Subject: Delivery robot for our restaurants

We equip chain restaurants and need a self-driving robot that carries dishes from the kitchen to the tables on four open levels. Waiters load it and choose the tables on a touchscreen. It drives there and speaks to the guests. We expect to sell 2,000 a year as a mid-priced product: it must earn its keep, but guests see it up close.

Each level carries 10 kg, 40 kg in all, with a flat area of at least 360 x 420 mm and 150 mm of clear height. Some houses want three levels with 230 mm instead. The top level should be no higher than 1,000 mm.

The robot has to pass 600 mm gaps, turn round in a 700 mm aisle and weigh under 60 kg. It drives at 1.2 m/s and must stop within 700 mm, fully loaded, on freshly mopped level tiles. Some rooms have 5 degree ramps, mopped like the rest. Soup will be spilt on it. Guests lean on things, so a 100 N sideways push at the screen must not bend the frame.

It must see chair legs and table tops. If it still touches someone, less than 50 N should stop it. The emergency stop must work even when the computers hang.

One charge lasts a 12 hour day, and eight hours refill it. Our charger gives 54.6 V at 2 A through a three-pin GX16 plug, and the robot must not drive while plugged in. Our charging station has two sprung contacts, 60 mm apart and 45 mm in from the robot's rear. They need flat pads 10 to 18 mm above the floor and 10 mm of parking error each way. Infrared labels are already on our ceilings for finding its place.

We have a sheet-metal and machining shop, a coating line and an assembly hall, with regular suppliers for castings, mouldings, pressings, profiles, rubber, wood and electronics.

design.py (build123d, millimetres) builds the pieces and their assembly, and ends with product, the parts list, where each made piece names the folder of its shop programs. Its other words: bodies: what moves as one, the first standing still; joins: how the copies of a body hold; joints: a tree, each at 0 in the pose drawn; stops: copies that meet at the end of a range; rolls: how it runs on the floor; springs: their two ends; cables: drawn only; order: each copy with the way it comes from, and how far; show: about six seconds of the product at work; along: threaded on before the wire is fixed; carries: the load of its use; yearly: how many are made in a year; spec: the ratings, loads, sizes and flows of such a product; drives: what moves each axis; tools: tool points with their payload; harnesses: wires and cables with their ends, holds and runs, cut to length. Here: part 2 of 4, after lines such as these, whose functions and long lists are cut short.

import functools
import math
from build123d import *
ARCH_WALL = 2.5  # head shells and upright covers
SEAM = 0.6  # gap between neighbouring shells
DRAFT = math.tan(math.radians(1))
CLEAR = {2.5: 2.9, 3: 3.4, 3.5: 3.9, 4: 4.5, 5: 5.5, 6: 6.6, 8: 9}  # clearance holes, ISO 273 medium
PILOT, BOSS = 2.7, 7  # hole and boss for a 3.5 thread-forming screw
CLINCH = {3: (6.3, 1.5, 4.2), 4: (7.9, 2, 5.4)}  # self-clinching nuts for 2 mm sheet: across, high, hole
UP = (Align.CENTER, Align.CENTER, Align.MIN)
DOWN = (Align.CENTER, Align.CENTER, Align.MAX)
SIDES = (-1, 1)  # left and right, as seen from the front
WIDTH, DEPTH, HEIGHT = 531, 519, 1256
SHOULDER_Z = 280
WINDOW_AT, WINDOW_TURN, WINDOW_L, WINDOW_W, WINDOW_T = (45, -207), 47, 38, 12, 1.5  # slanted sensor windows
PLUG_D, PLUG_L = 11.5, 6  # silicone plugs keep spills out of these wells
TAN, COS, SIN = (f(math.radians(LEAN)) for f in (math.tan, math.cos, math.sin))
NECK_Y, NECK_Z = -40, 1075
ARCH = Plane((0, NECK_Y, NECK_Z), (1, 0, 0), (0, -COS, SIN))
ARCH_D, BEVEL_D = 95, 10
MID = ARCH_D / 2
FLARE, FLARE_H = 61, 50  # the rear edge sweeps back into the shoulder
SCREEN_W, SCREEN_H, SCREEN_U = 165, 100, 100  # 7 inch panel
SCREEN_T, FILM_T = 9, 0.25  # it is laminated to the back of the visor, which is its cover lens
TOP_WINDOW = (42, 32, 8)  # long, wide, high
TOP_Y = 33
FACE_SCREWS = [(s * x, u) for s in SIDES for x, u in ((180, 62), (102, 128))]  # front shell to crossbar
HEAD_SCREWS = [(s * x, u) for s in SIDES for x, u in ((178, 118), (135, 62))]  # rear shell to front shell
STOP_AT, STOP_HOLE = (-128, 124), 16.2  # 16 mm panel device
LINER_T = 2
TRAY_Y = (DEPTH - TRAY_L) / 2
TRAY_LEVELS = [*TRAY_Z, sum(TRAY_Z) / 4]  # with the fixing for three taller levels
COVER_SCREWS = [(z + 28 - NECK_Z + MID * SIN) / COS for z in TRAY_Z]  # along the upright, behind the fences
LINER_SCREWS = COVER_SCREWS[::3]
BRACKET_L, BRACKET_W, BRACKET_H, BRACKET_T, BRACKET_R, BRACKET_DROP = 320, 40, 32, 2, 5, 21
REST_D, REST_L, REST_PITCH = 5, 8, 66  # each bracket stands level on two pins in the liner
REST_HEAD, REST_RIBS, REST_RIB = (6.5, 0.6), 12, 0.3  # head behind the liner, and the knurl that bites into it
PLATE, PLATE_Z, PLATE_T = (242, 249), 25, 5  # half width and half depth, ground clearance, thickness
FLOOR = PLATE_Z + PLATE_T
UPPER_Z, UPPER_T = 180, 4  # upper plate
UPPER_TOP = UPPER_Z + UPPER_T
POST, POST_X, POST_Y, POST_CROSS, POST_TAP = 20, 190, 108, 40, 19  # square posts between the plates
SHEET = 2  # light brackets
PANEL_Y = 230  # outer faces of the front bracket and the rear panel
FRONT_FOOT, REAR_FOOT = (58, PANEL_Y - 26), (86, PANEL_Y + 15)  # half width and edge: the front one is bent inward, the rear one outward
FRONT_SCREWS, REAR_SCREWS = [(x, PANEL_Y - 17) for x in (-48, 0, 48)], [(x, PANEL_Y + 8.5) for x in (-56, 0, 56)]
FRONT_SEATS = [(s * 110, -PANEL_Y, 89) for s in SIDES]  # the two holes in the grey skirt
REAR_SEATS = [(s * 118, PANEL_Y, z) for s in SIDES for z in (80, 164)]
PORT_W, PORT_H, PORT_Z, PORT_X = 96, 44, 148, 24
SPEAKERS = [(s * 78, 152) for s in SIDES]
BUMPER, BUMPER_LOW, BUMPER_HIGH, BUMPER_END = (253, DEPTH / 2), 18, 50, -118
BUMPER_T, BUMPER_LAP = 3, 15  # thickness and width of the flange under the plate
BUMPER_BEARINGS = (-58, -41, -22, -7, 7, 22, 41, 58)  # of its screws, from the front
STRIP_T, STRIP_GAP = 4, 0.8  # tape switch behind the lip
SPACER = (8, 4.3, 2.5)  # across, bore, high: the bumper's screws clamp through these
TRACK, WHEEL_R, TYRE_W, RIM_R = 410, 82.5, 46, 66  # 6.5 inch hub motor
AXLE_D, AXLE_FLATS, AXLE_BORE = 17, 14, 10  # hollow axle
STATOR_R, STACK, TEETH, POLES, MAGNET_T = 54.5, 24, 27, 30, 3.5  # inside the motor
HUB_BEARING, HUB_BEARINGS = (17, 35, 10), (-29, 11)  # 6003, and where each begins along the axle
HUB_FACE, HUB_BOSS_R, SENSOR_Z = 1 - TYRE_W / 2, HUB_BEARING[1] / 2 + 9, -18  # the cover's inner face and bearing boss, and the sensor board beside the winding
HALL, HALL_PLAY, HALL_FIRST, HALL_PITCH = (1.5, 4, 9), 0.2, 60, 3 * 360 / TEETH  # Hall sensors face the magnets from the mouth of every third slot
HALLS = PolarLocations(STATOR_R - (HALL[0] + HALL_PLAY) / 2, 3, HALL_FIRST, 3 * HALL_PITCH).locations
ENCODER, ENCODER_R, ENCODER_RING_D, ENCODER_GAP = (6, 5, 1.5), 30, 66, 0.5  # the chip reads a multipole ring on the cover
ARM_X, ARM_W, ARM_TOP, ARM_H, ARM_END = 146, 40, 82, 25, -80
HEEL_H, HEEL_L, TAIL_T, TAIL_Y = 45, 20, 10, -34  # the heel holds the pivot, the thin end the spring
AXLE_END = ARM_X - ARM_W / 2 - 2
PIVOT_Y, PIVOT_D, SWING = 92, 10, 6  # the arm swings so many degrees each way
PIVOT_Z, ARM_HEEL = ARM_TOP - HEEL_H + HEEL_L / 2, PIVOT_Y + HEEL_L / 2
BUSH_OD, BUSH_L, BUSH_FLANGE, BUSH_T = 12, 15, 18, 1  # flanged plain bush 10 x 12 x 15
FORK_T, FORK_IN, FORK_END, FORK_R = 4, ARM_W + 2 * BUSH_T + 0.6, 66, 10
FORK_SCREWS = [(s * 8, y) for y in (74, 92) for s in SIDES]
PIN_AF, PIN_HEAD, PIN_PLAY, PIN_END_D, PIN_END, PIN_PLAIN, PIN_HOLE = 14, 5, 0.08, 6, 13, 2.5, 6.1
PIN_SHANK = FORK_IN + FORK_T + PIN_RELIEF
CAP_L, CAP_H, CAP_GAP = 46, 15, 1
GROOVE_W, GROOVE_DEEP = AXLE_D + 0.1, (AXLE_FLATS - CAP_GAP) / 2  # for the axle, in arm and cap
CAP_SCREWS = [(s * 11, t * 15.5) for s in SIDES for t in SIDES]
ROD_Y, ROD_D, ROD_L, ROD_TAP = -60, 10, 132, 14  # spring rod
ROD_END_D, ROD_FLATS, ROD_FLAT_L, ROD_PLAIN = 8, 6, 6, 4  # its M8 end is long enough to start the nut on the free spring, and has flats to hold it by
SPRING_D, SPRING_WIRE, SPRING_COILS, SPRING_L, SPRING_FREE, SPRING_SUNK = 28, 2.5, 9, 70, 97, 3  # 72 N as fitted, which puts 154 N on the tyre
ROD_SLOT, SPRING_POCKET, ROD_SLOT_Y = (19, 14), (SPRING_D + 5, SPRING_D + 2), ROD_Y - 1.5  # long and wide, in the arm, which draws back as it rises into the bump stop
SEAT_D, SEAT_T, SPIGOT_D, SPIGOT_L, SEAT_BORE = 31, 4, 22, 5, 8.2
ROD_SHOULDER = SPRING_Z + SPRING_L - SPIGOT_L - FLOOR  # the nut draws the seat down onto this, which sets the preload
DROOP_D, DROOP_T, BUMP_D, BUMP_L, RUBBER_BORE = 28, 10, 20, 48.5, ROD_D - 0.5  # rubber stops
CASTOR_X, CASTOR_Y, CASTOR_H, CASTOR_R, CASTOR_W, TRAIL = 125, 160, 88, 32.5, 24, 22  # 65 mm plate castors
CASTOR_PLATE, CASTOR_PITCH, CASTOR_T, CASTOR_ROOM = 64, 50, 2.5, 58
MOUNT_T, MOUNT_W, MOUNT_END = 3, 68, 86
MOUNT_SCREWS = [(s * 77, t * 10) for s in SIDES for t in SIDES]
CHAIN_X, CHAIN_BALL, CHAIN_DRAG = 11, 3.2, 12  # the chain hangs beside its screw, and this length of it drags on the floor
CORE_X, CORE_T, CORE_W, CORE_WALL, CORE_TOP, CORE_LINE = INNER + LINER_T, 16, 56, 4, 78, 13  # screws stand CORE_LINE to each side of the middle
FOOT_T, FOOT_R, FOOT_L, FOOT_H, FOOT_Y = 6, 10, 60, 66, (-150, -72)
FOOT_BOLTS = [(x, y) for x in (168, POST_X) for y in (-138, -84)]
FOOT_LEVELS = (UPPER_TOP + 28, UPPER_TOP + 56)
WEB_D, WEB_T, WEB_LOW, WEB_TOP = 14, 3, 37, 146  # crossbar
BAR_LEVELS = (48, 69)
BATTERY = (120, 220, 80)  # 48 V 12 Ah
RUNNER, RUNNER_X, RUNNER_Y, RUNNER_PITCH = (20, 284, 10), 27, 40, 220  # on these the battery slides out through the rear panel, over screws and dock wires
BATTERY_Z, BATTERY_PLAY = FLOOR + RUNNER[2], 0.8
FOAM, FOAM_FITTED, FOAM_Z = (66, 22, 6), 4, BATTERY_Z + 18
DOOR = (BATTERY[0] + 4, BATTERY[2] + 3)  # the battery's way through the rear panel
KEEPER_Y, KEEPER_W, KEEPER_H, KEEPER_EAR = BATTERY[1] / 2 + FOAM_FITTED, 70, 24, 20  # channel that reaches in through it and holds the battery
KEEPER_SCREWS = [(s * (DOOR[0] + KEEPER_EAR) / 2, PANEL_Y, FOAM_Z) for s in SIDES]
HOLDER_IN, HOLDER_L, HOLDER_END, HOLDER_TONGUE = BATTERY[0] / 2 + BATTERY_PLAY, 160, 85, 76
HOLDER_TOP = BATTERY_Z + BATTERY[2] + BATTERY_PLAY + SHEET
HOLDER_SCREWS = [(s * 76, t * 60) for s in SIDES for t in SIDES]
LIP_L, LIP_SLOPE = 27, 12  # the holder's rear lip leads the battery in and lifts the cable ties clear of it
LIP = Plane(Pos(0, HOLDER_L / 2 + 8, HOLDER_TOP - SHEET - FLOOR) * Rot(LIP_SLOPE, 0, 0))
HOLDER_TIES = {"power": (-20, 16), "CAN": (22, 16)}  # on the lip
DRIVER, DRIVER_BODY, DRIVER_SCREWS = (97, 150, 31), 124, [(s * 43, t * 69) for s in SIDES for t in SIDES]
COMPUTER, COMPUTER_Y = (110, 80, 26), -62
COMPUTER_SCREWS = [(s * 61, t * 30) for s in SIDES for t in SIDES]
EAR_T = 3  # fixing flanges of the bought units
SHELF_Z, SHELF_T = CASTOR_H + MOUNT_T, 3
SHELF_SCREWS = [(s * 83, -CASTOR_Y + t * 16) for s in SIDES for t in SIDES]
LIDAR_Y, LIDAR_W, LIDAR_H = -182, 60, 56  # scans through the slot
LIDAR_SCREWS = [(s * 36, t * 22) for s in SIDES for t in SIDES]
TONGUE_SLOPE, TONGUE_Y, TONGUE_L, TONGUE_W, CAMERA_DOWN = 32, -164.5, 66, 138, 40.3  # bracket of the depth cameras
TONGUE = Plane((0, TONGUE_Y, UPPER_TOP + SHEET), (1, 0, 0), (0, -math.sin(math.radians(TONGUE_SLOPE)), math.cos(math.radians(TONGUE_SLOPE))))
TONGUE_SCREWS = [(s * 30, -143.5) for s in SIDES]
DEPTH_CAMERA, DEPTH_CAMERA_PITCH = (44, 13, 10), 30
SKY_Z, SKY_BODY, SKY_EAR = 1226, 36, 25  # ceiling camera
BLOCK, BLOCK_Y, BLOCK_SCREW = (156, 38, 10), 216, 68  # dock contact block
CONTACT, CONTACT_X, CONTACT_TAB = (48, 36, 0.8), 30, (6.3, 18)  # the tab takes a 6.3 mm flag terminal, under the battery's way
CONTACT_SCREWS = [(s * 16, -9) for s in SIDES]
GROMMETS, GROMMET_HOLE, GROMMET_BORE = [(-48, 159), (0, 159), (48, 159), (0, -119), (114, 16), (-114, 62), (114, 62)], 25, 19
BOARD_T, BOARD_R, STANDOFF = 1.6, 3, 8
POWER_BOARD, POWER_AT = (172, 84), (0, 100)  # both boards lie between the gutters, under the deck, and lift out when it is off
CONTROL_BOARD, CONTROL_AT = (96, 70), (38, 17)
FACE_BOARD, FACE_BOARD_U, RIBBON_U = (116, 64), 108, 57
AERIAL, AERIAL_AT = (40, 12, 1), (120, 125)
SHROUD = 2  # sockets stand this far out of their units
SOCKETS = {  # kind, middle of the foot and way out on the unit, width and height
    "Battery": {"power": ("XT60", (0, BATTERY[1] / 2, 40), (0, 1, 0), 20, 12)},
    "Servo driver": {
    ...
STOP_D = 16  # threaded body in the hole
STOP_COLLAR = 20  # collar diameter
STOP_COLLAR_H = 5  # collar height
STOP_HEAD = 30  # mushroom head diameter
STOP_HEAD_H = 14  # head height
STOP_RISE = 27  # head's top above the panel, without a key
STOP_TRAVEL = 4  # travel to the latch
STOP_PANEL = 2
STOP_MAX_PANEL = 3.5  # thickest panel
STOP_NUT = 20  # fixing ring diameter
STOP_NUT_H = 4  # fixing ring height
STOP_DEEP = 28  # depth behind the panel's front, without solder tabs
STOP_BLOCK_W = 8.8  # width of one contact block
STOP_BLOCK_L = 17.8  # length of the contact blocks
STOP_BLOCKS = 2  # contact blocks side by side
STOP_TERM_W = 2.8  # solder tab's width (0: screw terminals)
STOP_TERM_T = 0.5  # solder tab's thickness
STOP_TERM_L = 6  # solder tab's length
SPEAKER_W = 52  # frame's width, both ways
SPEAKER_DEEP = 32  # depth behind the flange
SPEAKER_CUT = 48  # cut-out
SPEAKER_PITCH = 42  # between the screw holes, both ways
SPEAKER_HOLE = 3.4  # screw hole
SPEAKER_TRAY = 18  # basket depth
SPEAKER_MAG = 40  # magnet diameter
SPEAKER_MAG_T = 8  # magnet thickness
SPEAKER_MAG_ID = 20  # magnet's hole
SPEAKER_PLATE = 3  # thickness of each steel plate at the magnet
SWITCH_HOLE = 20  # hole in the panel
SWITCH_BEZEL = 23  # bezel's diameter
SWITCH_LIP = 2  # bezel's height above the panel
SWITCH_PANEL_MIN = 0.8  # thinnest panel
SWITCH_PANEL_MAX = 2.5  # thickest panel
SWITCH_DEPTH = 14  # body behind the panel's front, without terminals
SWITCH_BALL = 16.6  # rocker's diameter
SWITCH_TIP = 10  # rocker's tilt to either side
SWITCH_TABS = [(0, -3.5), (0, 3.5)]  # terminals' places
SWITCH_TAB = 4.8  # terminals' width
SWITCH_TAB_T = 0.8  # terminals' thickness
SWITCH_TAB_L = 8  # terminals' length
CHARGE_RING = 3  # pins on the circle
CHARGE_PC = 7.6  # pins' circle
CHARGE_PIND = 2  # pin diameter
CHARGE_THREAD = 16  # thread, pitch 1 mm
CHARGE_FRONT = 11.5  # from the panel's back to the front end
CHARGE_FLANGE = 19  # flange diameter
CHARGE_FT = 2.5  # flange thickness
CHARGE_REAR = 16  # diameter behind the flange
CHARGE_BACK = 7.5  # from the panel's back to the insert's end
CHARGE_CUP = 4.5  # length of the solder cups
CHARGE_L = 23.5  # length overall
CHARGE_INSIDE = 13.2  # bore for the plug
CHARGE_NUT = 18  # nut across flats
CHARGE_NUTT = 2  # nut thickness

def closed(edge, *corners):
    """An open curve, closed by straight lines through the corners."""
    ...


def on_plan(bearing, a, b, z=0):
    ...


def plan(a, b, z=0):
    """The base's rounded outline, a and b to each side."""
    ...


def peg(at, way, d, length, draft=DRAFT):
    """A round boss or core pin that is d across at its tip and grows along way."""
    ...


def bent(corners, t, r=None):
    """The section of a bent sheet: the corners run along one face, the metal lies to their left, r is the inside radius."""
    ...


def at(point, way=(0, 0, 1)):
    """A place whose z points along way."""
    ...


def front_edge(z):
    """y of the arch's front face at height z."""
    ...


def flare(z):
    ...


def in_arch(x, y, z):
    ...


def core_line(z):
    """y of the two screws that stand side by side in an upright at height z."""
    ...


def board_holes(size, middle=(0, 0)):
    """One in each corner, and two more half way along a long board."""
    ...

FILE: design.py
def make_castor_mount():
    rise = CASTOR_H - FLOOR
    section = Plane.XZ * bent([(-MOUNT_END, 0), (-CASTOR_ROOM, 0), (-CASTOR_ROOM, rise), (CASTOR_ROOM, rise), (CASTOR_ROOM, 0), (MOUNT_END, 0)], MOUNT_T)
    with BuildPart() as mount:
        extrude(section, MOUNT_W / 2, both=True)
        ends = mount.edges().filter_by(Axis.Z).group_by(Axis.X)
        chamfer(ends[0] + ends[-1], 14)
        with Locations(*MOUNT_SCREWS):
            Hole(CLEAR[5] / 2)
        with GridLocations(CASTOR_PITCH, CASTOR_PITCH, 2, 2):
            Hole(CLEAR[5] / 2)
        with Locations(*[(x - math.copysign(CASTOR_X, x), y + CASTOR_Y) for x, y in SHELF_SCREWS]):
            Hole(1.5)  # M3
    return mount.part


def make_pivot_fork():
    rise, nose = PIVOT_Z - FLOOR, FORK_R + 1
    section = Plane.XZ.offset(-FORK_END) * bent([(-FORK_IN / 2 - FORK_T, rise + nose), (-FORK_IN / 2 - FORK_T, 0), (FORK_IN / 2 + FORK_T, 0), (FORK_IN / 2 + FORK_T, rise + nose)], FORK_T)
    with BuildPart() as fork:
        extrude(section, PIVOT_Y + nose - FORK_END, (0, 1, 0))
        fillet(fork.edges().filter_by(Axis.X).group_by(Axis.Z)[-1], FORK_R)
        for side, d in ((-1, PIVOT_D), (1, PIN_HOLE)):  # the pin's shank passes one cheek, and its shoulder is drawn against the other
            with Locations(at((0, PIVOT_Y, rise), (side, 0, 0))):
                Cylinder(d / 2, FORK_IN, align=UP, mode=Mode.SUBTRACT)
        with Locations(*FORK_SCREWS):
            Hole(2)  # M4
    return fork.part


def make_swing_arm():
    """The top face lies at z = 0 and the wheel's axle over y = 0."""
    tail, instep = TAIL_T - ARM_H, ARM_HEEL - HEEL_L
    with BuildPart() as arm:
        with BuildSketch(Plane.YZ):
            Polygon((ARM_END, -ARM_H), (instep, -ARM_H), (instep, -HEEL_H), (ARM_HEEL, -HEEL_H), (ARM_HEEL, 0), (TAIL_Y, 0), (TAIL_Y, tail), (ARM_END, tail), align=None)
        extrude(amount=ARM_W / 2, both=True)
        Box(ARM_W, GROOVE_W, 2 * GROOVE_DEEP, mode=Mode.SUBTRACT)  # the axle's flat lies in this slot
        with Locations(*CAP_SCREWS):
            Hole(3)  # M6
        for size, depth in ((SPRING_POCKET, SPRING_SUNK), (ROD_SLOT, TAIL_T)):
            with BuildSketch(Plane.XY.offset(tail)):
                with Locations((0, ROD_SLOT_Y)):
                    SlotOverall(*size, rotation=90)
            extrude(amount=-depth, mode=Mode.SUBTRACT)
        with Locations(*[at((s * ARM_W / 2, PIVOT_Y, PIVOT_Z - ARM_TOP), (s, 0, 0)) for s in SIDES]):
            CounterSinkHole(BUSH_OD / 2, BUSH_OD / 2 + 0.5, counter_sink_angle=90)  # H7
    return arm.part


def make_axle_cap():
    with BuildPart() as cap:
        Box(ARM_W, CAP_L, CAP_H, align=DOWN)
        Box(ARM_W, GROOVE_W, 2 * GROOVE_DEEP, mode=Mode.SUBTRACT)
        with Locations(*CAP_SCREWS):
            Hole(CLEAR[6] / 2)
    return cap.part


def make_pivot_pin():
    r, neck, shank = (PIVOT_D - PIN_PLAY) / 2, PIN_END_D / 2, PIN_SHANK
    with BuildPart() as pin:
        with BuildSketch(Plane.XZ):  # shank, shoulder and M6 end
            Polygon((0, 0), (r, 0), (r, shank - 0.3), (r - 0.3, shank), (neck, shank), (neck, shank + PIN_END - 0.7), (neck - 0.7, shank + PIN_END), (0, shank + PIN_END), align=None)
        revolve(axis=Axis.Z)
        with BuildSketch():
            RegularPolygon(PIN_AF / 2, 6, major_radius=False)
        extrude(amount=-PIN_HEAD)
    return pin.part


def make_spring_rod():
    with BuildPart() as rod:
        Cylinder(ROD_D / 2, ROD_SHOULDER, align=UP)
        Cylinder(ROD_END_D / 2, ROD_L, align=UP)  # M8
        chamfer(rod.edges().sort_by(Axis.Z)[-1], 0.8)
        with Locations(*[(0, s * (ROD_FLATS + ROD_D) / 2, ROD_L) for s in SIDES]):
            Box(ROD_D, ROD_D, ROD_FLAT_L, align=DOWN, mode=Mode.SUBTRACT)
        Cylinder(3, ROD_TAP, align=UP, mode=Mode.SUBTRACT)  # M6
        Cylinder(2.5, ROD_TAP + 4, align=UP, mode=Mode.SUBTRACT)
    return rod.part


def make_spring_seat():
    with BuildPart() as seat:
        Cylinder(SEAT_D / 2, SEAT_T, align=DOWN)
        Cylinder(SPIGOT_D / 2, SPIGOT_L, align=UP)
        chamfer(seat.edges().sort_by(Axis.Z)[-1], 1)
        Hole(SEAT_BORE / 2)
    return seat.part


def sleeve(outside, bore, length):
    with BuildPart() as ring:
        Cylinder(outside / 2, length, align=UP)
        Hole(bore / 2)
    return ring.part


def make_spring():
    return sleeve(SPRING_D, SPRING_D - 2 * SPRING_WIRE, SPRING_L)


def make_droop_stop():
    return sleeve(DROOP_D, RUBBER_BORE, DROOP_T)


def make_bump_stop():
    return sleeve(BUMP_D, RUBBER_BORE, BUMP_L)


def make_battery_holder():
    rise, reach, tip = HOLDER_TOP - SHEET - FLOOR, BATTERY[1] / 2, LIP.from_local_coords((0, LIP_L, 0))
    hat = Plane.XZ * bent([(-HOLDER_END, 0), (-HOLDER_IN, 0), (-HOLDER_IN, rise), (HOLDER_IN, rise), (HOLDER_IN, 0), (HOLDER_END, 0)], SHEET)
    tongue = Plane.YZ * bent([(-reach, rise - 40), (-reach, rise), (LIP.origin.Y, rise), (tip.Y, tip.Z)], SHEET)  # bent down in front, as the battery's stop
    with BuildPart() as holder:
        extrude(hat, HOLDER_L / 2, both=True)
        extrude(tongue, HOLDER_TONGUE / 2, both=True)
        with Locations(*HOLDER_SCREWS):
            Hole(CLEAR[5] / 2)
        with Locations(*DRIVER_SCREWS):
            Hole(1.5)  # for self-clinching studs M3
        with BuildSketch(LIP):  # bridges for cable ties
            with Locations(*HOLDER_TIES.values()):
                with GridLocations(12, 0, 2, 1):
                    SlotOverall(7, 4, rotation=90)
        extrude(amount=SHEET, mode=Mode.SUBTRACT)
    return holder.part


def make_battery_runner():
    with BuildPart() as runner:
        Box(*RUNNER, align=UP)
        with GridLocations(0, RUNNER_PITCH, 1, 2):
            Hole(2.5)  # M5
    return runner.part


def make_battery_stop():
    top, low = KEEPER_H / 2, -KEEPER_H / 2 - 2 * SHEET
    channel = Plane.YZ * bent([(KEEPER_Y, top), (KEEPER_Y, low), (PANEL_Y + SHEET, low), (PANEL_Y + SHEET, 0)], SHEET)
    with BuildPart() as stop:
        extrude(channel, KEEPER_W / 2, both=True)
        with BuildSketch(Plane.XZ.offset(-PANEL_Y - SHEET)):  # ears, which lie on the panel beside the opening
            RectangleRounded(DOOR[0] + 2 * KEEPER_EAR, KEEPER_EAR, 5)
            with Locations(*[(x, 0) for x, *_ in KEEPER_SCREWS]):
                Circle(CLEAR[4] / 2, mode=Mode.SUBTRACT)
        extrude(amount=SHEET)
    return stop.part


def make_battery_pad():
    with BuildPart() as pad:
        with BuildSketch():
            RectangleRounded(*FOAM[:2], 5)
        extrude(amount=FOAM[2])
    return pad.part


def make_lidar_shelf():
    with BuildPart() as shelf:
        with BuildSketch() as outline:
            with Locations((0, -CASTOR_Y)):
                Rectangle(2 * SHELF_SCREWS[-1][0] + 16, 50)
            with Locations((0, LIDAR_Y)):
                Rectangle(LIDAR_W + 30, LIDAR_W + 2)
            fillet(outline.vertices(), 5)
            for d, spots in ((CLEAR[3], SHELF_SCREWS), (3, [(x, LIDAR_Y + y) for x, y in LIDAR_SCREWS])):
                with Locations(*spots):
                    Circle(d / 2, mode=Mode.SUBTRACT)
        extrude(amount=SHELF_T)
    return shelf.part


def end_panel(seats, foot, toe, screws):
    """An upright sheet on a narrow foot at the rear of the plate, wide enough at the top for a skirt's screws."""
    wide, low, top = seats[-1][0] + 10, min(z for *_, z in seats) - 10, max(z for *_, z in seats) + 18
    inward, outward = [(toe, FLOOR), (PANEL_Y, FLOOR), (PANEL_Y, FLOOR + 10)], [(PANEL_Y - SHEET, FLOOR + 10), (PANEL_Y - SHEET, FLOOR), (toe, FLOOR)]
    angle = Plane.YZ * bent(inward if toe < PANEL_Y else outward, SHEET)
    half = [(foot, FLOOR + 10), (foot, FLOOR + 18), (wide, low), (wide, top)]
    with BuildPart() as panel:
        extrude(angle, foot, both=True)
        with BuildSketch(Plane.XZ.offset(-PANEL_Y)) as sheet:
            Polygon(*half, *((-x, z) for x, z in half[::-1]), align=None)
            fillet(sheet.vertices().filter_by(lambda v: v.Y > FLOOR + 11), 6)
            with Locations(*[(x, z) for x, _, z in seats]):
                Circle(CLINCH[4][2] / 2, mode=Mode.SUBTRACT)
        extrude(amount=SHEET)
        with Locations(*[(x, y, FLOOR) for x, y in screws]):
            Hole(CLEAR[4] / 2)
    return panel.part


def make_front_bracket():
    return end_panel(FRONT_SEATS, *FRONT_FOOT, FRONT_SCREWS)


def make_rear_panel():
    with BuildPart() as panel:
        add(end_panel(REAR_SEATS, *REAR_FOOT, REAR_SCREWS))
        with BuildSketch(Plane.XZ.offset(-PANEL_Y)):
            with Locations((0, BATTERY_Z - 0.5)):
                RectangleRounded(*DOOR, 3, align=(Align.CENTER, Align.MIN))
            with Locations(*[(x, z) for x, _, z in KEEPER_SCREWS]):
                Circle(CLINCH[4][2] / 2)
            with Locations(*SPEAKERS):
                Circle(SPEAKER_CUT / 2)
                with GridLocations(SPEAKER_PITCH, SPEAKER_PITCH, 2, 2):
                    Circle(CLINCH[3][2] / 2)
            for x, d in ((-PORT_X, SWITCH_HOLE), (PORT_X, CHARGE_THREAD + 0.2)):  # round rocker switch, GX16 socket
                with Locations((x, PORT_Z)):
                    Circle(d / 2)
        extrude(amount=SHEET, mode=Mode.SUBTRACT)
    return panel.part


def make_camera_bracket():
    tip = TONGUE.from_local_coords((0, -TONGUE_L, 0))
    section = Plane.YZ * bent([(TONGUE_SCREWS[0][1] + 8, UPPER_TOP + SHEET), (TONGUE_Y, UPPER_TOP + SHEET), (tip.Y, tip.Z)], SHEET)
    with BuildPart() as bracket:
        extrude(section, TONGUE_W / 2, both=True)
        with Locations(*[(x, y, UPPER_TOP) for x, y in TONGUE_SCREWS]):
            Hole(CLEAR[4] / 2)
        with Locations(*DEPTH_CAMERAS):
            with GridLocations(DEPTH_CAMERA_PITCH, 0, 2, 1):
                Hole(CLEAR[2.5] / 2)
    return bracket.part


def make_bumper_carrier():
    outer, inner = Face(plan(*PLATE)), Face(plan(PLATE[0] - BUMPER_LAP, PLATE[1] - BUMPER_LAP))
    with BuildPart() as carrier:
        with BuildSketch():
            add(outer)
            add(inner, mode=Mode.SUBTRACT)
            with Locations((0, BUMPER_END)):
                Rectangle(WIDTH, DEPTH, align=(Align.CENTER, Align.MIN), mode=Mode.SUBTRACT)
            with Locations(*BUMPER_SCREWS):
                Circle(CLEAR[4] / 2, mode=Mode.SUBTRACT)
        extrude(amount=SHEET, dir=(0, 0, 1))
    return carrier.part


def make_contact_block():
    long, wide, high = BLOCK
    studs = [(s * CONTACT_X + x, y, high) for s in SIDES for x, y in CONTACT_SCREWS]
    posts = [(s * BLOCK_SCREW, 0, high) for s in SIDES]
    with BuildPart() as block:
        with BuildSketch():
            RectangleRounded(long, wide, 5)
        extrude(amount=high, taper=-1)
        with BuildSketch(Plane.XY.offset(2)):
            RectangleRounded(long - 4, wide - 4, 3)
        extrude(amount=high, taper=-1, mode=Mode.SUBTRACT)
        add([peg(tip, (0, 0, -1), boss, high - 1) for tips, boss in ((studs, BOSS), (posts, BOSS + 1)) for tip in tips])
        add([peg((x, y, 0), (0, 0, 1), PILOT + 0.1, high - 2, -0.55 * DRAFT) for x, y, _ in studs], mode=Mode.SUBTRACT)  # blind, as these screws are live on the dock
        add([peg(tip, (0, 0, -1), CLEAR[4], high, 0.55 * DRAFT) for tip in posts], mode=Mode.SUBTRACT)
    return block.part


def make_dock_contact():
    (wide, long, t), front = CONTACT, -BLOCK[1] / 2 - 3
    tab = Plane.YZ * bent([(0, 0), (front, 0), (front, CONTACT_TAB[1])], t)
    with BuildPart() as contact:
        with BuildSketch():
            RectangleRounded(wide, long, 3)
            with Locations(*CONTACT_SCREWS):
                Circle(CLEAR[3.5] / 2, mode=Mode.SUBTRACT)
        extrude(amount=-t)
        extrude(tab, CONTACT_TAB[0] / 2, both=True)
    return contact.part


# ================================================================ frame of the arch
def across(y, z):
    """A hole along x at a place in the robot's frame, in the arch's frame."""
    return at(in_arch(0, y, z), (1, 0, 0))


def tray_fixings():
    return [across(y, z - BRACKET_DROP) for z in TRAY_LEVELS for y in core_line(z - BRACKET_DROP)]


def tray_rests():
    """y and z of the pins under the tray brackets."""
    return [(front_edge(z) + MID / COS + s * REST_PITCH / 2, z) for z in (level - BRACKET_H - REST_D / 2 for level in TRAY_LEVELS) for s in SIDES]


def core_holes():
    """Size and places of the holes through an upright core: M6, M4, and clearance for the cover's screws."""
    return {
        6: [across(y, z) for z in FOOT_LEVELS for y in core_line(z)] + tray_fixings() + [at((0, u, s * CORE_LINE - MID), (1, 0, 0)) for u in BAR_LEVELS for s in SIDES],
        4: [at((0, u, -CORE_LINE - MID), (1, 0, 0)) for u in LINER_SCREWS],
        CLEAR[3.5]: [at((0, u, -MID), (1, 0, 0)) for u in COVER_SCREWS],
    }


def core_section():
    """Three hollows, with a solid web under each line of screws."""
    with BuildSketch() as section:
        RectangleRounded(CORE_T, CORE_W, 4)
        RectangleRounded(CORE_T - 2 * CORE_WALL, 2 * CORE_LINE - 10, 2, mode=Mode.SUBTRACT)
        with GridLocations(0, CORE_W - 2 * CORE_WALL - 6, 1, 2):
            RectangleRounded(CORE_T - 2 * CORE_WALL, 6, 2, mode=Mode.SUBTRACT)
    return section.sketch.face()


def make_upright_core():
    section = Plane.XZ.offset(-CORE_TOP) * Pos(0, -MID) * core_section()
    with BuildPart() as core:
        extrude(section, HEIGHT, (0, -1, 0))
        split(bisect_by=Plane(in_arch(0, 0, UPPER_TOP), z_dir=(0, COS, SIN)))
        for d, places in core_holes().items():
            with Locations(*places):
                Hole(d / 2, CORE_T)
    return core.part


def make_upright_liner():
    edge, low = ARCH_WALL + 1.8, SHOULDER_Z + SEAM
    rear = Edge.make_spline([in_arch(0, front_edge(z) + ARCH_D / COS + flare(z) - edge * math.hypot(1, flare(z) / FLARE_H), z) for z in (low + h for h in (0, 12, 26, 45, 70, 110, 160, 230, 320, 450))])
    outline = Face(closed(rear, (0, -SEAM, edge - ARCH_D), (0, -SEAM, -edge), in_arch(0, front_edge(low) + edge / COS, low)))
    holes = core_holes()
    with BuildPart() as liner:
        extrude(outline, LINER_T / 2, both=True)
        for d, places in ((CLEAR[6], tray_fixings()), (REST_D, [across(y, z) for y, z in tray_rests()]), (CLEAR[4], holes[4]), (CLEAR[3.5], holes[CLEAR[3.5]])):
            with Locations(*places):
                Hole(d / 2, LINER_T)
    return liner.part


@functools.cache
def make_right_foot():
    section = Plane.XZ.offset(-FOOT_Y[0]) * bent([(CORE_X - FOOT_L, UPPER_TOP), (CORE_X, UPPER_TOP), (CORE_X, UPPER_TOP + FOOT_H)], FOOT_T, FOOT_R)
    with BuildPart() as foot:
        extrude(section, FOOT_Y[1] - FOOT_Y[0], (0, 1, 0))
        chamfer(foot.edges().filter_by(Axis.X).group_by(Axis.Z)[-1].sort_by(Axis.Y)[0], 20)
        with Locations(*[(x, y, UPPER_TOP) for x, y in FOOT_BOLTS], *[at((CORE_X, y, z), (1, 0, 0)) for z in FOOT_LEVELS for y in core_line(z)]):
            Hole(CLEAR[6] / 2)
        with Locations((POST_X, -POST_Y, UPPER_TOP)):
            Hole(CLEAR[8] / 2)
    return foot.part


def make_left_foot():
    with BuildPart() as foot:
        mirror(make_right_foot(), Plane.YZ)
    return foot.part


def make_crossbar():
    knee, end = (SKY_Z - NECK_Z + WEB_D * SIN) / COS, in_arch(0, TOP_Y + SKY_BODY / 2, SKY_Z)
    channel = Plane.XZ.offset(-WEB_LOW) * bent([(CORE_X, -MID - 24), (CORE_X, -WEB_D), (-CORE_X, -WEB_D), (-CORE_X, -MID - 24)], WEB_T, 4)
    shelf = Plane.YZ * bent([(end.Y, end.Z), (knee, -WEB_D), (CORE_TOP, -WEB_D)], WEB_T, 4)
    half = [(CORE_X - 50, CORE_TOP), (114, CORE_TOP + 14), (114, WEB_TOP - 12), (102, WEB_TOP)]
    with BuildPart() as bar:
        extrude(channel, CORE_TOP - WEB_LOW, (0, 1, 0))
        with BuildSketch(Plane.XY.offset(-WEB_D)):  # the web rises behind the screen
            Polygon(*half, *((-x, u) for x, u in half[::-1]), align=None)
        extrude(amount=-WEB_T)
        extrude(shelf, SKY_EAR + 7, both=True)  # level shelf for the ceiling camera
        with BuildSketch(Plane.XY.offset(-WEB_D)):
            for d, spots in ((CLEAR[3.5], FACE_SCREWS), (BOSS + 1, HEAD_SCREWS), (3, board_holes(FACE_BOARD, (0, FACE_BOARD_U)))):
                with Locations(*spots):
                    Circle(d / 2)
            with Locations((0, RIBBON_U)):  # the screen's ribbon passes here
                RectangleRounded(36, 14, 4)
        extrude(amount=-WEB_T, mode=Mode.SUBTRACT)
        with Locations(*[at((0, u, s * CORE_LINE - MID), (1, 0, 0)) for u in BAR_LEVELS for s in SIDES]):
            Hole(CLEAR[6] / 2)
        with Locations(*[at(in_arch(s * SKY_EAR, TOP_Y, SKY_Z), (0, COS, SIN)) for s in SIDES]):
            Hole(1.5, 2 * WEB_T)  # M3
    return bar.part


def bare_board(size):
    with BuildPart() as board:
        with BuildSketch():
            RectangleRounded(*size, BOARD_R)
            with Locations(*board_holes(size)):
                Circle(1.6, mode=Mode.SUBTRACT)
        extrude(amount=BOARD_T)
    return board.part


def make_power_board():
    return bare_board(POWER_BOARD)


def make_controller_board():
    return bare_board(CONTROL_BOARD)


def make_interface_board():
    return bare_board(FACE_BOARD)


# ================================================================ hub motor as sold: z runs outward from the tyre's middle
def make_hub_axle():
    inner, shoulder = AXLE_END - TRACK / 2, ARM_X + ARM_W / 2 - TRACK / 2
    r, (near, far), wide = AXLE_D / 2, HUB_BEARINGS, HUB_BEARING[2]
    with BuildPart() as axle:
        with BuildSketch(Plane.XZ):
            Polygon((AXLE_BORE / 2, inner), (r - 0.5, inner), (r, inner + 0.5), (r, near + wide), (11, near + wide), (11, far), (r, far), (r, far + wide), (0, far + wide), (0, -8), (AXLE_BORE / 2, -8), align=None)
        revolve(axis=Axis.Z)
        with Locations(*[(0, s * (AXLE_FLATS / 2 + 2), shoulder) for s in SIDES]):
            Box(AXLE_D, 4, 60, align=DOWN, mode=Mode.SUBTRACT)
        with Locations(at((0, 0, -11), (1, 0, 0))):  # the leads enter the bore here
            Cylinder(3, 12, align=UP, mode=Mode.SUBTRACT)
    return axle.part


def make_hub_stator():
    with BuildPart() as stator:
        with BuildSketch():
            Circle(STATOR_R)
            Circle(STATOR_R - 2.5, mode=Mode.SUBTRACT)
            with PolarLocations(STATOR_R, TEETH, 180 / TEETH):
                Rectangle(8, 2.5, mode=Mode.SUBTRACT)
            with PolarLocations(STATOR_R - 11, TEETH):
                Rectangle(20, 4)
            Circle(STATOR_R - 18)
            Circle(STATOR_R - 24, mode=Mode.SUBTRACT)
        extrude(amount=STACK / 2, both=True)
        with BuildSketch():  # carrier
            Circle(STATOR_R - 23)
            Circle(11, mode=Mode.SUBTRACT)
            with PolarLocations(21, 6):
                Circle(5, mode=Mode.SUBTRACT)
        extrude(amount=4, both=True)
        with BuildSketch():  # notches for the Hall sensors
            with Locations(*HALLS):
                Rectangle(HALL[0] + HALL_PLAY, HALL[1] + HALL_PLAY)
        extrude(amount=STACK / 2, both=True, mode=Mode.SUBTRACT)
    return stator.part


def make_hub_winding():
    with BuildPart() as coil:
        with BuildSketch(Plane.YZ):
            RectangleRounded(8.4, STACK + 7, 3.5)
            Rectangle(4, STACK, mode=Mode.SUBTRACT)
        extrude(amount=13.5)
    with BuildPart() as winding:
        with PolarLocations(STATOR_R - 16.5, TEETH):
            add(coil.part)
    return winding.part


def make_hub_sensors():
    with BuildPart() as board:
        with Locations((0, 0, SENSOR_Z)):
            Cylinder(STATOR_R - 19, BOARD_T, align=UP)
            Cylinder(STATOR_R, BOARD_T, 2 * HALL_PITCH + 10, rotation=(0, 0, HALL_FIRST - 5), align=None)
            Hole(11)
            with Locations(*HALLS):  # Hall sensors on their legs
                Box(*HALL, align=UP)
            with Locations((0, -ENCODER_R)):  # magnetic encoder
                Box(*ENCODER, align=DOWN)
    return board.part


def make_hub_encoder_ring():
    return Pos(0, 0, HUB_FACE) * sleeve(ENCODER_RING_D, 2 * HUB_BOSS_R, SENSOR_Z - ENCODER[2] - ENCODER_GAP - HUB_FACE)


def make_hub_magnets():
    with BuildPart() as magnets:
        with BuildSketch():
            Circle(STATOR_R + 0.6 + MAGNET_T)
            Circle(STATOR_R + 0.6, mode=Mode.SUBTRACT)
            with PolarLocations(STATOR_R, POLES):
                Rectangle(2 * MAGNET_T, 1.2, mode=Mode.SUBTRACT)
        extrude(amount=STACK / 2, both=True)
    return magnets.part


def make_hub_rotor():
    bore, seat, edge, far = STATOR_R + 0.6 + MAGNET_T, HUB_BEARING[1] / 2, TYRE_W / 2, HUB_BEARINGS[1]
    with BuildPart() as rotor:
        with BuildSketch(Plane.XZ):
            Polygon((bore, 1 - edge), (RIM_R, 1 - edge), (RIM_R, edge - 1), (RIM_R - 6, edge), (28, edge), (22, edge + 3), (0, edge + 3), (0, edge), (seat - 3, edge), (seat - 3, far + 10), (seat, far + 10), (seat, far), (seat + 4, far), (seat + 7, edge - 4), (bore, edge - 4), align=None)
        revolve(axis=Axis.Z)
    return rotor.part


def make_hub_cover():
    seat, face, near = HUB_BEARING[1] / 2, HUB_FACE, HUB_BEARINGS[0]
    with BuildPart() as cover:
        with BuildSketch(Plane.XZ):
            Polygon((9, near - 2.5), (22, near - 2.5), (34, face - 3), (RIM_R, face - 3), (RIM_R, face), (HUB_BOSS_R, face), (HUB_BOSS_R, near + 10), (seat, near + 10), (seat, near), (seat - 3, near), (seat - 3, near - 0.7), (9, near - 0.7), align=None)
        revolve(axis=Axis.Z)
        with BuildSketch(Plane.XY.offset(face - 3)):  # heads of its six screws
            with PolarLocations(RIM_R - 4, 6):
                Circle(3)
                RegularPolygon(1.4, 6, mode=Mode.SUBTRACT)
        extrude(amount=-1.8)
    return cover.part


def make_hub_tyre():
    with BuildPart() as tyre:
        Cylinder(WHEEL_R, TYRE_W)
        fillet(tyre.edges().filter_by(GeomType.CIRCLE), 9)
        Hole(RIM_R)
        with BuildSketch(Plane.XZ):  # tread
            with Locations((WHEEL_R, -6), (WHEEL_R, 6)):
                Rectangle(4, 2.5)
        revolve(axis=Axis.Z, mode=Mode.SUBTRACT)
        with Locations(*[(0, 0, s * (TYRE_W / 2 - 5)) for s in SIDES]):
            with PolarLocations(WHEEL_R, 24, 7.5):
                Box(5, 3, 14, mode=Mode.SUBTRACT)
    return tyre.part

def make_hub_inner_ring():
    return sleeve(HUB_BEARING[0] + 5.8, HUB_BEARING[0], HUB_BEARING[2])


def make_hub_outer_ring():
    return sleeve(HUB_BEARING[1], HUB_BEARING[0] + 5.9, HUB_BEARING[2])


# ================================================================ other bought units
def make_castor_plate():
    with BuildPart() as plate:
        with BuildSketch():
            RectangleRounded(CASTOR_PLATE, CASTOR_PLATE, 6)
            with GridLocations(CASTOR_PITCH, CASTOR_PITCH, 2, 2):
                Circle(CLEAR[5] / 2, mode=Mode.SUBTRACT)
        extrude(amount=-CASTOR_T)
        with BuildSketch(Plane.XZ):  # upper ball race and riveted king pin
            Polygon((0, -1), (0, -16.5), (6, -16.5), (7.5, -14.1), (5, -14.1), (5, -6.9), (20, -6.9), (17, -1), align=None)
        revolve(axis=Axis.Z)
    return plate.part


def make_castor_fork():
    top, axle, inside = -11.5, CASTOR_R - CASTOR_H, CASTOR_W / 2 + 2
    legs = Plane.XZ * bent([(-inside, -CASTOR_H), (-inside, top - CASTOR_T), (inside, top - CASTOR_T), (inside, -CASTOR_H)], CASTOR_T)
    with BuildPart() as fork:
        extrude(legs, CASTOR_H, both=True)
        with BuildSketch(Plane.YZ) as side:
            Polygon((-21, top), (-21, top - 8), (TRAIL - 3, axle - 9), (TRAIL + 10, axle - 9), (21, top), align=None)
            fillet(side.vertices().group_by(Axis.Y)[0], 6)
        extrude(amount=CASTOR_H, both=True, mode=Mode.INTERSECT)
        with Locations((0, 0, top)):  # lower ball race
            Cone(22, 20, 4.5, align=UP)
            Cylinder(5.1, 12, mode=Mode.SUBTRACT)
        with Locations(at((0, TRAIL, axle), (1, 0, 0))):
            Cylinder(4, 2 * (inside + CASTOR_T + 1))
    return fork.part


def make_castor_wheel():
    with BuildPart() as wheel:
        Cylinder(CASTOR_R, CASTOR_W)
        fillet(wheel.edges().filter_by(GeomType.CIRCLE), 5)
        with Locations(*[(0, 0, s * CASTOR_W / 2) for s in SIDES]):
            Cylinder(CASTOR_R - 11, 4, mode=Mode.SUBTRACT)
        Cylinder(9, CASTOR_W + 3.6)
        Hole(4.1)
    return wheel.part


def make_pivot_bush():
    with BuildPart() as bush:
        Cylinder(BUSH_OD / 2, BUSH_L - BUSH_T, align=DOWN)
        chamfer(bush.edges().sort_by(Axis.Z)[0], 0.5)
        Cylinder(BUSH_FLANGE / 2, BUSH_T, align=UP)
        Hole(PIVOT_D / 2)
    return bush.part


def sockets(unit):
    return [Plane(foot, (0, 0, 1), out) * Pos(-high / 2, -wide / 2) * Solid.make_box(high, wide, SHROUD) for _, foot, out, wide, high in SOCKETS[unit].values()]


def make_battery():
    with BuildPart() as battery:
        Box(*BATTERY, align=UP)
        fillet(battery.edges(), 4)
        add(sockets("Battery"))
    return battery.part


def cased_unit(name, body, flange, screws, fins=0):
    """A boxed unit on a flange with M3 clearance holes."""
    with BuildPart() as unit:
        with BuildSketch():
            RectangleRounded(*flange, 3)
            with Locations(*screws):
                Circle(CLEAR[3] / 2, mode=Mode.SUBTRACT)
        extrude(amount=EAR_T)
        with BuildSketch():
            RectangleRounded(*body[:2], 4)
        extrude(amount=body[2])
        add(sockets(name))
        if fins:
            with Locations((0, 0, body[2])):
                with GridLocations(8, 0, fins, 1):
                    Box(5, body[1], 8, mode=Mode.SUBTRACT)
    return unit.part


def make_servo_driver():
    return cased_unit("Servo driver", (DRIVER[0], DRIVER_BODY, DRIVER[2]), DRIVER[:2], DRIVER_SCREWS, 11)


def make_computer():
    return cased_unit("Computer", COMPUTER, (COMPUTER[0] + 22, COMPUTER[1]), COMPUTER_SCREWS, 12)


def make_lidar():
    with BuildPart() as lidar:
        add(cased_unit("Lidar", (LIDAR_W, LIDAR_W, LIDAR_H - 24), (LIDAR_W + 24, LIDAR_W), LIDAR_SCREWS))
        Cone(25, 22, LIDAR_H, align=UP)  # scanning window
        fillet(lidar.edges().sort_by(Axis.Z)[-1], 3)
    return lidar.part


def make_depth_camera():
    long, wide, high = DEPTH_CAMERA
    with BuildPart() as camera:
        with BuildSketch():
            RectangleRounded(long, wide, 3)
        extrude(amount=high)
        add(sockets("Depth camera"))
        with GridLocations(DEPTH_CAMERA_PITCH, 0, 2, 1):
            Cylinder(1.25, 5.5, align=UP, mode=Mode.SUBTRACT)  # M2.5
        with Locations((0, 0, high)):
            with GridLocations(11, 0, 3, 1):  # two lenses and the projector
                Cylinder(2.5, 2, mode=Mode.SUBTRACT)
    return camera.part


def make_ceiling_camera():
    rim = HEIGHT - TOP_WINDOW[2] - SKY_Z
    with BuildPart() as camera:
        add(cased_unit("Ceiling camera", (SKY_BODY, SKY_BODY, 14), (2 * SKY_EAR + 10, 14), [(s * SKY_EAR, 0) for s in SIDES]))
        with BuildSketch(Plane.XY.offset(14)):
            Ellipse(TOP_WINDOW[0] / 2, TOP_WINDOW[1] / 2)
        extrude(amount=rim - 14)
        with Locations((0, 0, rim)):
            Cylinder(7, 5.5, align=UP)  # lens
            with GridLocations(24, 10, 2, 2):  # infrared lamps
                Cylinder(2, 3, align=UP)
    return camera.part


def make_touchscreen():
    with BuildPart() as screen:
        Box(SCREEN_W, SCREEN_H, SCREEN_T, align=DOWN)
    return screen.part


def make_screen_film():
    with BuildPart() as film:
        Box(SCREEN_W, SCREEN_H, FILM_T, align=DOWN)
    return film.part


def make_aerial():
    with BuildPart() as aerial:
        with BuildSketch():
            RectangleRounded(*AERIAL[:2], 2)
        extrude(amount=AERIAL[2])
    return aerial.part


def make_bumper_switch():
    outer, inner = Face(plan(PLATE[0] + STRIP_T, PLATE[1] + STRIP_T)), Face(plan(*PLATE))
    with BuildPart() as strip:
        with BuildSketch():
            add(outer)
            add(inner, mode=Mode.SUBTRACT)
            with Locations((0, BUMPER_END)):
                Rectangle(WIDTH, DEPTH, align=(Align.CENTER, Align.MIN), mode=Mode.SUBTRACT)
        extrude(amount=PLATE_T, dir=(0, 0, 1))
    return strip.part


def make_bumper_spacer():
    return sleeve(*SPACER)


def make_antistatic_chain():
    with BuildPart() as chain:
        with BuildSketch():
            with Locations((5, 0)):
                SlotOverall(19, 9)
            Circle(CLEAR[4] / 2, mode=Mode.SUBTRACT)
        extrude(amount=-1)
        with Locations((CHAIN_X, 0, -0.5)):
            Cylinder(0.5, PLATE_Z - 3, align=DOWN)
        with Locations(*[(CHAIN_X, 0, -3 - 4 * k) for k in range(6)]):
            Sphere(CHAIN_BALL / 2)
    return chain.part


def make_grommet():
    with BuildPart() as grommet:
        Cylinder(GROMMET_HOLE / 2 + 3, 2, align=UP)
        fillet(grommet.edges().filter_by(GeomType.CIRCLE), 0.8)
        Cylinder(GROMMET_HOLE / 2, UPPER_T, align=DOWN)
        with Locations((0, 0, -UPPER_T)):
            Cone(GROMMET_HOLE / 2 - 1, GROMMET_HOLE / 2 + 1, 3, align=DOWN)
        Hole(GROMMET_BORE / 2)
    return grommet.part


def make_screw_plug():
    with BuildPart() as plug:
        Cylinder(PLUG_D / 2, PLUG_L, align=DOWN)
        chamfer(plug.edges().sort_by(Axis.Z)[0], 1)
        fillet(plug.edges().sort_by(Axis.Z)[-1], 0.8)
    return plug.part


def make_rest_pin():
    with BuildPart() as pin:
        Cylinder(REST_D / 2, REST_L, align=UP)
        chamfer(pin.edges().sort_by(Axis.Z)[-1], 0.6)
        Cylinder(REST_HEAD[0] / 2, REST_HEAD[1], align=DOWN)
        with PolarLocations(REST_D / 2, REST_RIBS):  # the sheet also flows into a groove under the head
            Box(REST_RIB, REST_RIB, LINER_T - 0.5, align=UP)
    return pin.part


def make_standoff():
    with BuildPart() as standoff:
        with BuildSketch():
            RegularPolygon(2.75, 6, major_radius=False)
        extrude(amount=STANDOFF)
        Cylinder(1.5, 3, align=DOWN)
        with Locations((0, 0, STANDOFF)):
            Cylinder(1.5, 6, align=DOWN, mode=Mode.SUBTRACT)
    return standoff.part


HEADS = {  # across, high, key
    "ISO4762": {5: (8.5, 5, 4), 6: (10, 6, 5), 8: (13, 8, 6)},
    "ISO7380": {4: (7.6, 2.2, 2.5), 5: (9.5, 2.75, 3), 6: (10.5, 3.3, 4), 8: (14, 4.4, 5)},
    "ISO7045": {2.5: (5, 2.1, 0), 3: (5.6, 2.4, 0)},
    "TAPPING": {3.5: (6.6, 2.9, 0)},
    "ISO10511": {3: (5.5, 2.4, 4), 5: (8, 4.7, 6.2), 6: (10, 5.2, 7), 8: (13, 6.8, 9.2)},  # nuts: flats, hexagon, over all
    "CLINCH": CLINCH,
    "STUD": {3: (0, 0, 0)},  # its head lies flush in the sheet
}


@functools.cache
def make_fastener(name):
    standard, size = name.split()
    d, *length = map(float, size.lstrip("M").split("x"))
    wide, high, key = HEADS[standard][d]
    with BuildPart() as part:
        if standard == "STUD":
            Cylinder(d / 2, length[0], align=UP)
            chamfer(part.edges().sort_by(Axis.Z)[-1], 0.12 * d)
        elif standard == "CLINCH":
            Cylinder(wide / 2, high, align=UP)
            Cylinder(key / 2, 0.9, align=DOWN)
            Hole(d / 2)
        elif length:
            Cylinder(wide / 2, high, align=UP)
            fillet(part.edges().sort_by(Axis.Z)[-1], high * (0.1 if standard == "ISO4762" else 0.75 if key else 0.5))
            Cylinder(d / 2, length[0], align=DOWN)
            chamfer(part.edges().sort_by(Axis.Z)[0], d * (0.35 if standard == "TAPPING" else 0.1))
            with BuildSketch(Plane.XY.offset(high)):
                if key:
                    RegularPolygon(key / 2, 6, major_radius=False)
                else:
                    Rectangle(wide / 2, d / 4)
                    Rectangle(d / 4, wide / 2)
            extrude(amount=-0.55 * high, mode=Mode.SUBTRACT)
        else:
            with BuildSketch():
                RegularPolygon(wide / 2, 6, major_radius=False)
            extrude(amount=high)
            Cylinder(0.46 * wide, key, align=UP)
            Hole(d / 2)
    return part.part


# ================================================================ panel parts as sold
def make_stop_body():
    with BuildPart() as body:
        Cylinder(STOP_COLLAR / 2, STOP_COLLAR_H, align=(Align.CENTER, Align.CENTER, Align.MIN))
        fillet(body.edges().group_by(Axis.Z)[-1], 1.2)
        Cylinder(STOP_D / 2, STOP_MAX_PANEL + STOP_NUT_H + 2, rotation=(180, 0, 0), align=(Align.CENTER, Align.CENTER, Align.MIN))
        with Locations((0, 0, STOP_COLLAR_H)):
            Cylinder(0.41 * STOP_D + 0.15, 2 * STOP_TRAVEL + 2, mode=Mode.SUBTRACT)  # the head's stem slides here
    return body.part


def make_stop_head():
    with BuildPart() as head:
        with Locations((0, 0, STOP_RISE - STOP_HEAD_H / 2)):
            Cylinder(STOP_HEAD / 2, STOP_HEAD_H)
        fillet(head.edges().group_by(Axis.Z)[-1], 0.5 * STOP_HEAD_H)
        fillet(head.edges().group_by(Axis.Z)[0], 1.5)
        with Locations((0, 0, STOP_COLLAR_H - 0.8)):
            Cylinder(0.41 * STOP_D, STOP_RISE - STOP_COLLAR_H - 2, align=(Align.CENTER, Align.CENTER, Align.MIN))
        with BuildSketch(Plane.XY.offset(STOP_RISE)):  # arrows that show the way to turn
            for a in (0, 120, 240):
                SlotArc(CenterArc((0, 0), 0.19 * STOP_HEAD, a, 60), 0.035 * STOP_HEAD)
                with Locations(Location((0.19 * STOP_HEAD * math.cos(math.radians(a)), 0.19 * STOP_HEAD * math.sin(math.radians(a)), 0), (0, 0, a + 30))):
                    RegularPolygon(0.07 * STOP_HEAD, 3)
        extrude(amount=-0.7, mode=Mode.SUBTRACT)
    return head.part


def make_stop_nut():
    with BuildPart() as nut:
        with Locations((0, 0, -STOP_PANEL - STOP_NUT_H / 2)):
            Cylinder(STOP_NUT / 2, STOP_NUT_H)
            with PolarLocations(STOP_NUT / 2, 12):
                Cylinder(0.05 * STOP_NUT, STOP_NUT_H, mode=Mode.SUBTRACT)
            Cylinder(STOP_D / 2, STOP_NUT_H, mode=Mode.SUBTRACT)
    return nut.part


def make_stop_contacts():
    top = -STOP_MAX_PANEL - STOP_NUT_H - 2
    with BuildPart() as contacts:
        with Locations((0, 0, top - 3)):
            Box(STOP_COLLAR, STOP_COLLAR, 6)  # coupling on the body's end
        fillet(contacts.edges().filter_by(Axis.Z), 2)
        with Locations((0, 0, (top - 6 - STOP_DEEP) / 2)):
            with GridLocations(STOP_BLOCK_W, 0, STOP_BLOCKS, 1):
                Box(STOP_BLOCK_W - 0.3, STOP_BLOCK_L, STOP_DEEP + top - 6)
        with Locations((0, 0, -STOP_DEEP - STOP_TERM_L / 2)):
            with GridLocations(STOP_BLOCK_W, STOP_BLOCK_L - 1.6 * STOP_TERM_W, STOP_BLOCKS, 2):
                Box(STOP_TERM_W, STOP_TERM_T, STOP_TERM_L)
    return contacts.part


def make_speaker_frame():
    a, b = SPEAKER_CUT / 2 - 1.5, min(SPEAKER_MAG / 2 + 3, SPEAKER_CUT / 2 - 2)
    with BuildPart() as frame:
        with BuildSketch(Plane.XZ):  # 0.8 mm sheet, pressed to a bowl
            with BuildLine():
                Polyline((0, -SPEAKER_TRAY), (b, -SPEAKER_TRAY), (a + 0.9, 0), (a + 0.9, 0.8), (a, 0.8), (b - 0.9, -SPEAKER_TRAY + 0.8), (0, -SPEAKER_TRAY + 0.8), close=True)
            make_face()
        revolve(axis=Axis.Z)
        with PolarLocations((a + b) / 2, 4):
            with Locations((0, 0, -SPEAKER_TRAY * 0.48)):
                Box(12, SPEAKER_CUT * 0.42, SPEAKER_TRAY * 0.5, mode=Mode.SUBTRACT)  # windows behind the cone
        with BuildSketch():
            with BuildSketch(mode=Mode.PRIVATE) as rounds:
                Circle(SPEAKER_W / 2)
                with GridLocations(SPEAKER_PITCH, SPEAKER_PITCH, 2, 2):
                    Circle(SPEAKER_HOLE)
            make_hull(rounds.sketch.edges())
            Circle(a, mode=Mode.SUBTRACT)
            with GridLocations(SPEAKER_PITCH, SPEAKER_PITCH, 2, 2):
                Circle(SPEAKER_HOLE / 2, mode=Mode.SUBTRACT)
        extrude(amount=0.8)
        with Locations((0, 0, -SPEAKER_TRAY), (0, 0, -SPEAKER_TRAY - SPEAKER_PLATE - SPEAKER_MAG_T)):
            Cylinder(SPEAKER_MAG / 2 - 1, SPEAKER_PLATE, align=(Align.CENTER, Align.CENTER, Align.MAX))
        with Locations((0, 0, -SPEAKER_TRAY)):
            Cylinder(SPEAKER_MAG_ID / 2 - 2, SPEAKER_DEEP - SPEAKER_TRAY, align=(Align.CENTER, Align.CENTER, Align.MAX))  # the pole
    return frame.part


def make_speaker_magnet():
    with BuildPart() as magnet:
        with Locations((0, 0, -SPEAKER_TRAY - SPEAKER_PLATE)):
            Cylinder(SPEAKER_MAG / 2, SPEAKER_MAG_T, align=(Align.CENTER, Align.CENTER, Align.MAX))
            Cylinder(SPEAKER_MAG_ID / 2, SPEAKER_MAG_T, align=(Align.CENTER, Align.CENTER, Align.MAX), mode=Mode.SUBTRACT)
        chamfer(magnet.edges().filter_by(GeomType.CIRCLE), 0.5)
    return magnet.part


def make_speaker_cone():
    a, c, low, roll = SPEAKER_CUT / 2 - 1.5, SPEAKER_MAG_ID / 2 - 1.4, -SPEAKER_TRAY + 2.5, 0.08 * SPEAKER_W
    with BuildPart() as cone:
        with BuildSketch(Plane.XZ):  # edge, half-round roll, cone and dust cap: one curve drawn twice, 0.4 mm apart
            with BuildLine():
                for z in (0.8, 1.2):
                    Line((a + 1.5, z), (a - 0.5, z))
                    ThreePointArc((a - 0.5, z), (a - 0.5 - roll / 2, z + 0.35 * roll), (a - 0.5 - roll, z))
                    Line((a - 0.5 - roll, z), (c, low + z))
                    ThreePointArc((c, low + z), (c / 2, low + z + 0.26 * c), (0, low + z + 0.35 * c))
                Line((a + 1.5, 0.8), (a + 1.5, 1.2))
                Line((0, low + 0.35 * c + 0.8), (0, low + 0.35 * c + 1.2))
            make_face()
        revolve(axis=Axis.Z)
        with BuildSketch(Plane.XY.offset(0.8)):  # the card ring that holds the edge down
            Circle(SPEAKER_W / 2 - 0.5)
            Circle(a + 0.5, mode=Mode.SUBTRACT)
            with GridLocations(SPEAKER_PITCH, SPEAKER_PITCH, 2, 2):
                Circle(SPEAKER_HOLE, mode=Mode.SUBTRACT)
        extrude(amount=1.2)
    return cone.part


def make_speaker_terminals():
    inner = SPEAKER_MAG / 2 - 0.9
    long = min(SPEAKER_CUT / 2 - 0.8, SPEAKER_MAG / 2 + 8) - inner  # so that the tags pass the cut-out
    with BuildPart() as terminals:
        with Locations((0, -inner, -SPEAKER_TRAY)):
            Box(10, 2.8, 1, align=(Align.CENTER, Align.MAX, Align.MAX))  # fibre board under the bowl's floor
        with Locations((-3, -inner, -SPEAKER_TRAY - 1), (3, -inner, -SPEAKER_TRAY - 1)):
            Box(2.4, long, 0.5, align=(Align.CENTER, Align.MAX, Align.MAX))
    return terminals.part


def make_switch_body():
    r, down = SWITCH_HOLE / 2 - 0.15, (Align.CENTER, Align.CENTER, Align.MAX)
    with BuildPart() as body:
        Cylinder(SWITCH_BEZEL / 2, SWITCH_LIP, align=(Align.CENTER, Align.CENTER, Align.MIN))
        fillet(body.edges().group_by(Axis.Z)[-1], SWITCH_LIP / 2)
        Cylinder(r, SWITCH_DEPTH, align=down)
        with BuildSketch(Plane.XZ):
            for s in (-1, 1):
                with BuildLine():
                    Polyline((s * (r - 1), -SWITCH_PANEL_MIN), (s * (r + 0.15), -SWITCH_PANEL_MIN), (s * (r + 0.9), -SWITCH_PANEL_MAX - 0.4), (s * (r - 0.2), -SWITCH_DEPTH + 1), (s * (r - 1), -SWITCH_DEPTH + 1), close=True)
                make_face()
        extrude(amount=2.5, both=True)  # sprung wings: their slope grips the hole's back edge at any panel thickness
        Sphere(SWITCH_BALL / 2 + 0.2, mode=Mode.SUBTRACT)  # the seat that the rocker tips in
        with Locations(*[(x, y, 0.5 - SWITCH_DEPTH) for x, y in SWITCH_TABS]):
            Box(SWITCH_TAB, SWITCH_TAB_T, SWITCH_TAB_L + 0.5, align=down)
        with Locations(*[Location((x, y, 3 - SWITCH_DEPTH - SWITCH_TAB_L), (90, 0, 0)) for x, y in SWITCH_TABS]):
            Cylinder(SWITCH_TAB / 6, 2, mode=Mode.SUBTRACT)
    return body.part


def make_switch_rocker():
    r, up = SWITCH_BALL / 2, SWITCH_LIP - 0.2
    with BuildPart() as rocker:
        with Locations(Location((0, 0, 0), (SWITCH_TIP, 0, 0))):
            Sphere(r)  # a ball cut to a rocker, so that it tips in its seat without a gap
            with Locations((0, 0, -r / 2)):
                Box(2 * r, 2 * r, r, align=(Align.CENTER, Align.CENTER, Align.MAX), mode=Mode.SUBTRACT)
            for side, align in ((1, Align.MIN), (-1, Align.MAX)):
                with Locations(Location((0, 0, up), (side * SWITCH_TIP, 0, 0))):
                    Box(3 * r, 3 * r, 2 * r, align=(Align.CENTER, align, Align.MIN), mode=Mode.SUBTRACT)
            with Locations(Location((0, 0, up), (SWITCH_TIP, 0, 0))):
                with Locations((0, r / 2, 0)):
                    Box(r / 12, r / 3, 0.4, mode=Mode.SUBTRACT)  # I
            with Locations(Location((0, 0, up), (-SWITCH_TIP, 0, 0))):
                with Locations((0, -r / 2, 0)):
                    Torus(r / 6, r / 24, mode=Mode.SUBTRACT)  # O
    return rocker.part


def make_charge_shell():
    with BuildPart() as shell:
        with BuildSketch(Plane.XY.offset(-CHARGE_BACK)):
            Circle(CHARGE_REAR / 2)
        extrude(amount=CHARGE_BACK)
        with BuildSketch(Plane.XY.offset(-CHARGE_FT)):
            Circle(CHARGE_FLANGE / 2)
        extrude(amount=CHARGE_FT)
        with BuildSketch():
            Circle(CHARGE_THREAD / 2)
        extrude(amount=CHARGE_FRONT)
        chamfer(shell.faces().sort_by(Axis.Z)[-1].edges(), 0.4)
        Cylinder(CHARGE_INSIDE / 2, 3 * CHARGE_L, mode=Mode.SUBTRACT)
        with Locations((0, CHARGE_INSIDE / 2, 0)):  # the slot for the plug's key
            Box(2.2, 1.2, CHARGE_FRONT + 1, align=(Align.CENTER, Align.CENTER, Align.MIN), mode=Mode.SUBTRACT)
    return shell.part


def make_charge_insert():
    with BuildPart() as insert:
        with Locations((0, 0, -CHARGE_BACK)):
            Cylinder(CHARGE_INSIDE / 2 - 0.03, CHARGE_BACK + 1, align=(Align.CENTER, Align.CENTER, Align.MIN))
        with PolarLocations(CHARGE_PC / 2, CHARGE_RING, start_angle=90 + 180 / CHARGE_RING):
            Cylinder(CHARGE_PIND / 2 + 0.03, 3 * CHARGE_L, mode=Mode.SUBTRACT)
    return insert.part


def make_charge_pins():
    with BuildPart() as pins:
        with BuildSketch(Plane.XY.offset(-CHARGE_BACK - CHARGE_CUP)):
            with PolarLocations(CHARGE_PC / 2, CHARGE_RING, start_angle=90 + 180 / CHARGE_RING):
                Circle(CHARGE_PIND / 2)
        extrude(amount=CHARGE_L - 2)
        chamfer(pins.faces().group_by(Axis.Z)[-1].edges(), 0.2 * CHARGE_PIND)
        with BuildSketch(Plane.XY.offset(-CHARGE_BACK - CHARGE_CUP)):  # hollow ends for the solder
            with PolarLocations(CHARGE_PC / 2, CHARGE_RING, start_angle=90 + 180 / CHARGE_RING):
                Circle(0.32 * CHARGE_PIND)
        extrude(amount=CHARGE_CUP - 0.5, mode=Mode.SUBTRACT)
    return pins.part


def make_charge_nut():
    with BuildPart() as nut:
        with BuildSketch(Plane.XY.offset(2)):
            RegularPolygon(CHARGE_NUT / 2, 6, major_radius=False)
            Circle(CHARGE_THREAD / 2 + 0.04, mode=Mode.SUBTRACT)
        extrude(amount=CHARGE_NUTT)
    return nut.part


# ================================================================ places
X, Y, Z = Vector(1, 0, 0), Vector(0, 1, 0), Vector(0, 0, 1)
ON_ARCH = ARCH.location
FLIP = Rot(0, 180, 0)
BUMPER_SCREWS = [tuple(on_plan(b, PLATE[0] - BUMPER_LAP / 2, PLATE[1] - BUMPER_LAP / 2))[:2] for b in BUMPER_BEARINGS]
BRACKET_HOLES = sorted({round(abs(y - TRAY_Y), 2) for z in TRAY_LEVELS for y in core_line(z - BRACKET_DROP)})
HUBS = [Plane((s * TRACK / 2, 0, WHEEL_R), (0, s, 0), (s, 0, 0)).location for s in SIDES]
DEPTH_CAMERAS = [TONGUE.location * Pos(s * WINDOW_AT[0], -CAMERA_DOWN) * Rot(0, 0, 90 - s * (90 - WINDOW_TURN)) for s in SIDES]
ON_PANEL = [Plane((x, PANEL_Y, z), (1, 0, 0), Y).location for x, z in (*SPEAKERS, (-PORT_X, PORT_Z), (PORT_X, PORT_Z))]
AT_SPEAKERS, AT_SWITCH, AT_CHARGE = ON_PANEL[:2], ON_PANEL[2], ON_PANEL[3] * Pos(0, 0, -SHEET)
AT_STOP = ON_ARCH * Pos(*STOP_AT, -ARCH_D) * FLIP
AT_COMPUTER = Pos(0, COMPUTER_Y, UPPER_TOP)
AT_POWER, AT_CONTROL = (Pos(*xy, UPPER_TOP + STANDOFF) for xy in (POWER_AT, CONTROL_AT))
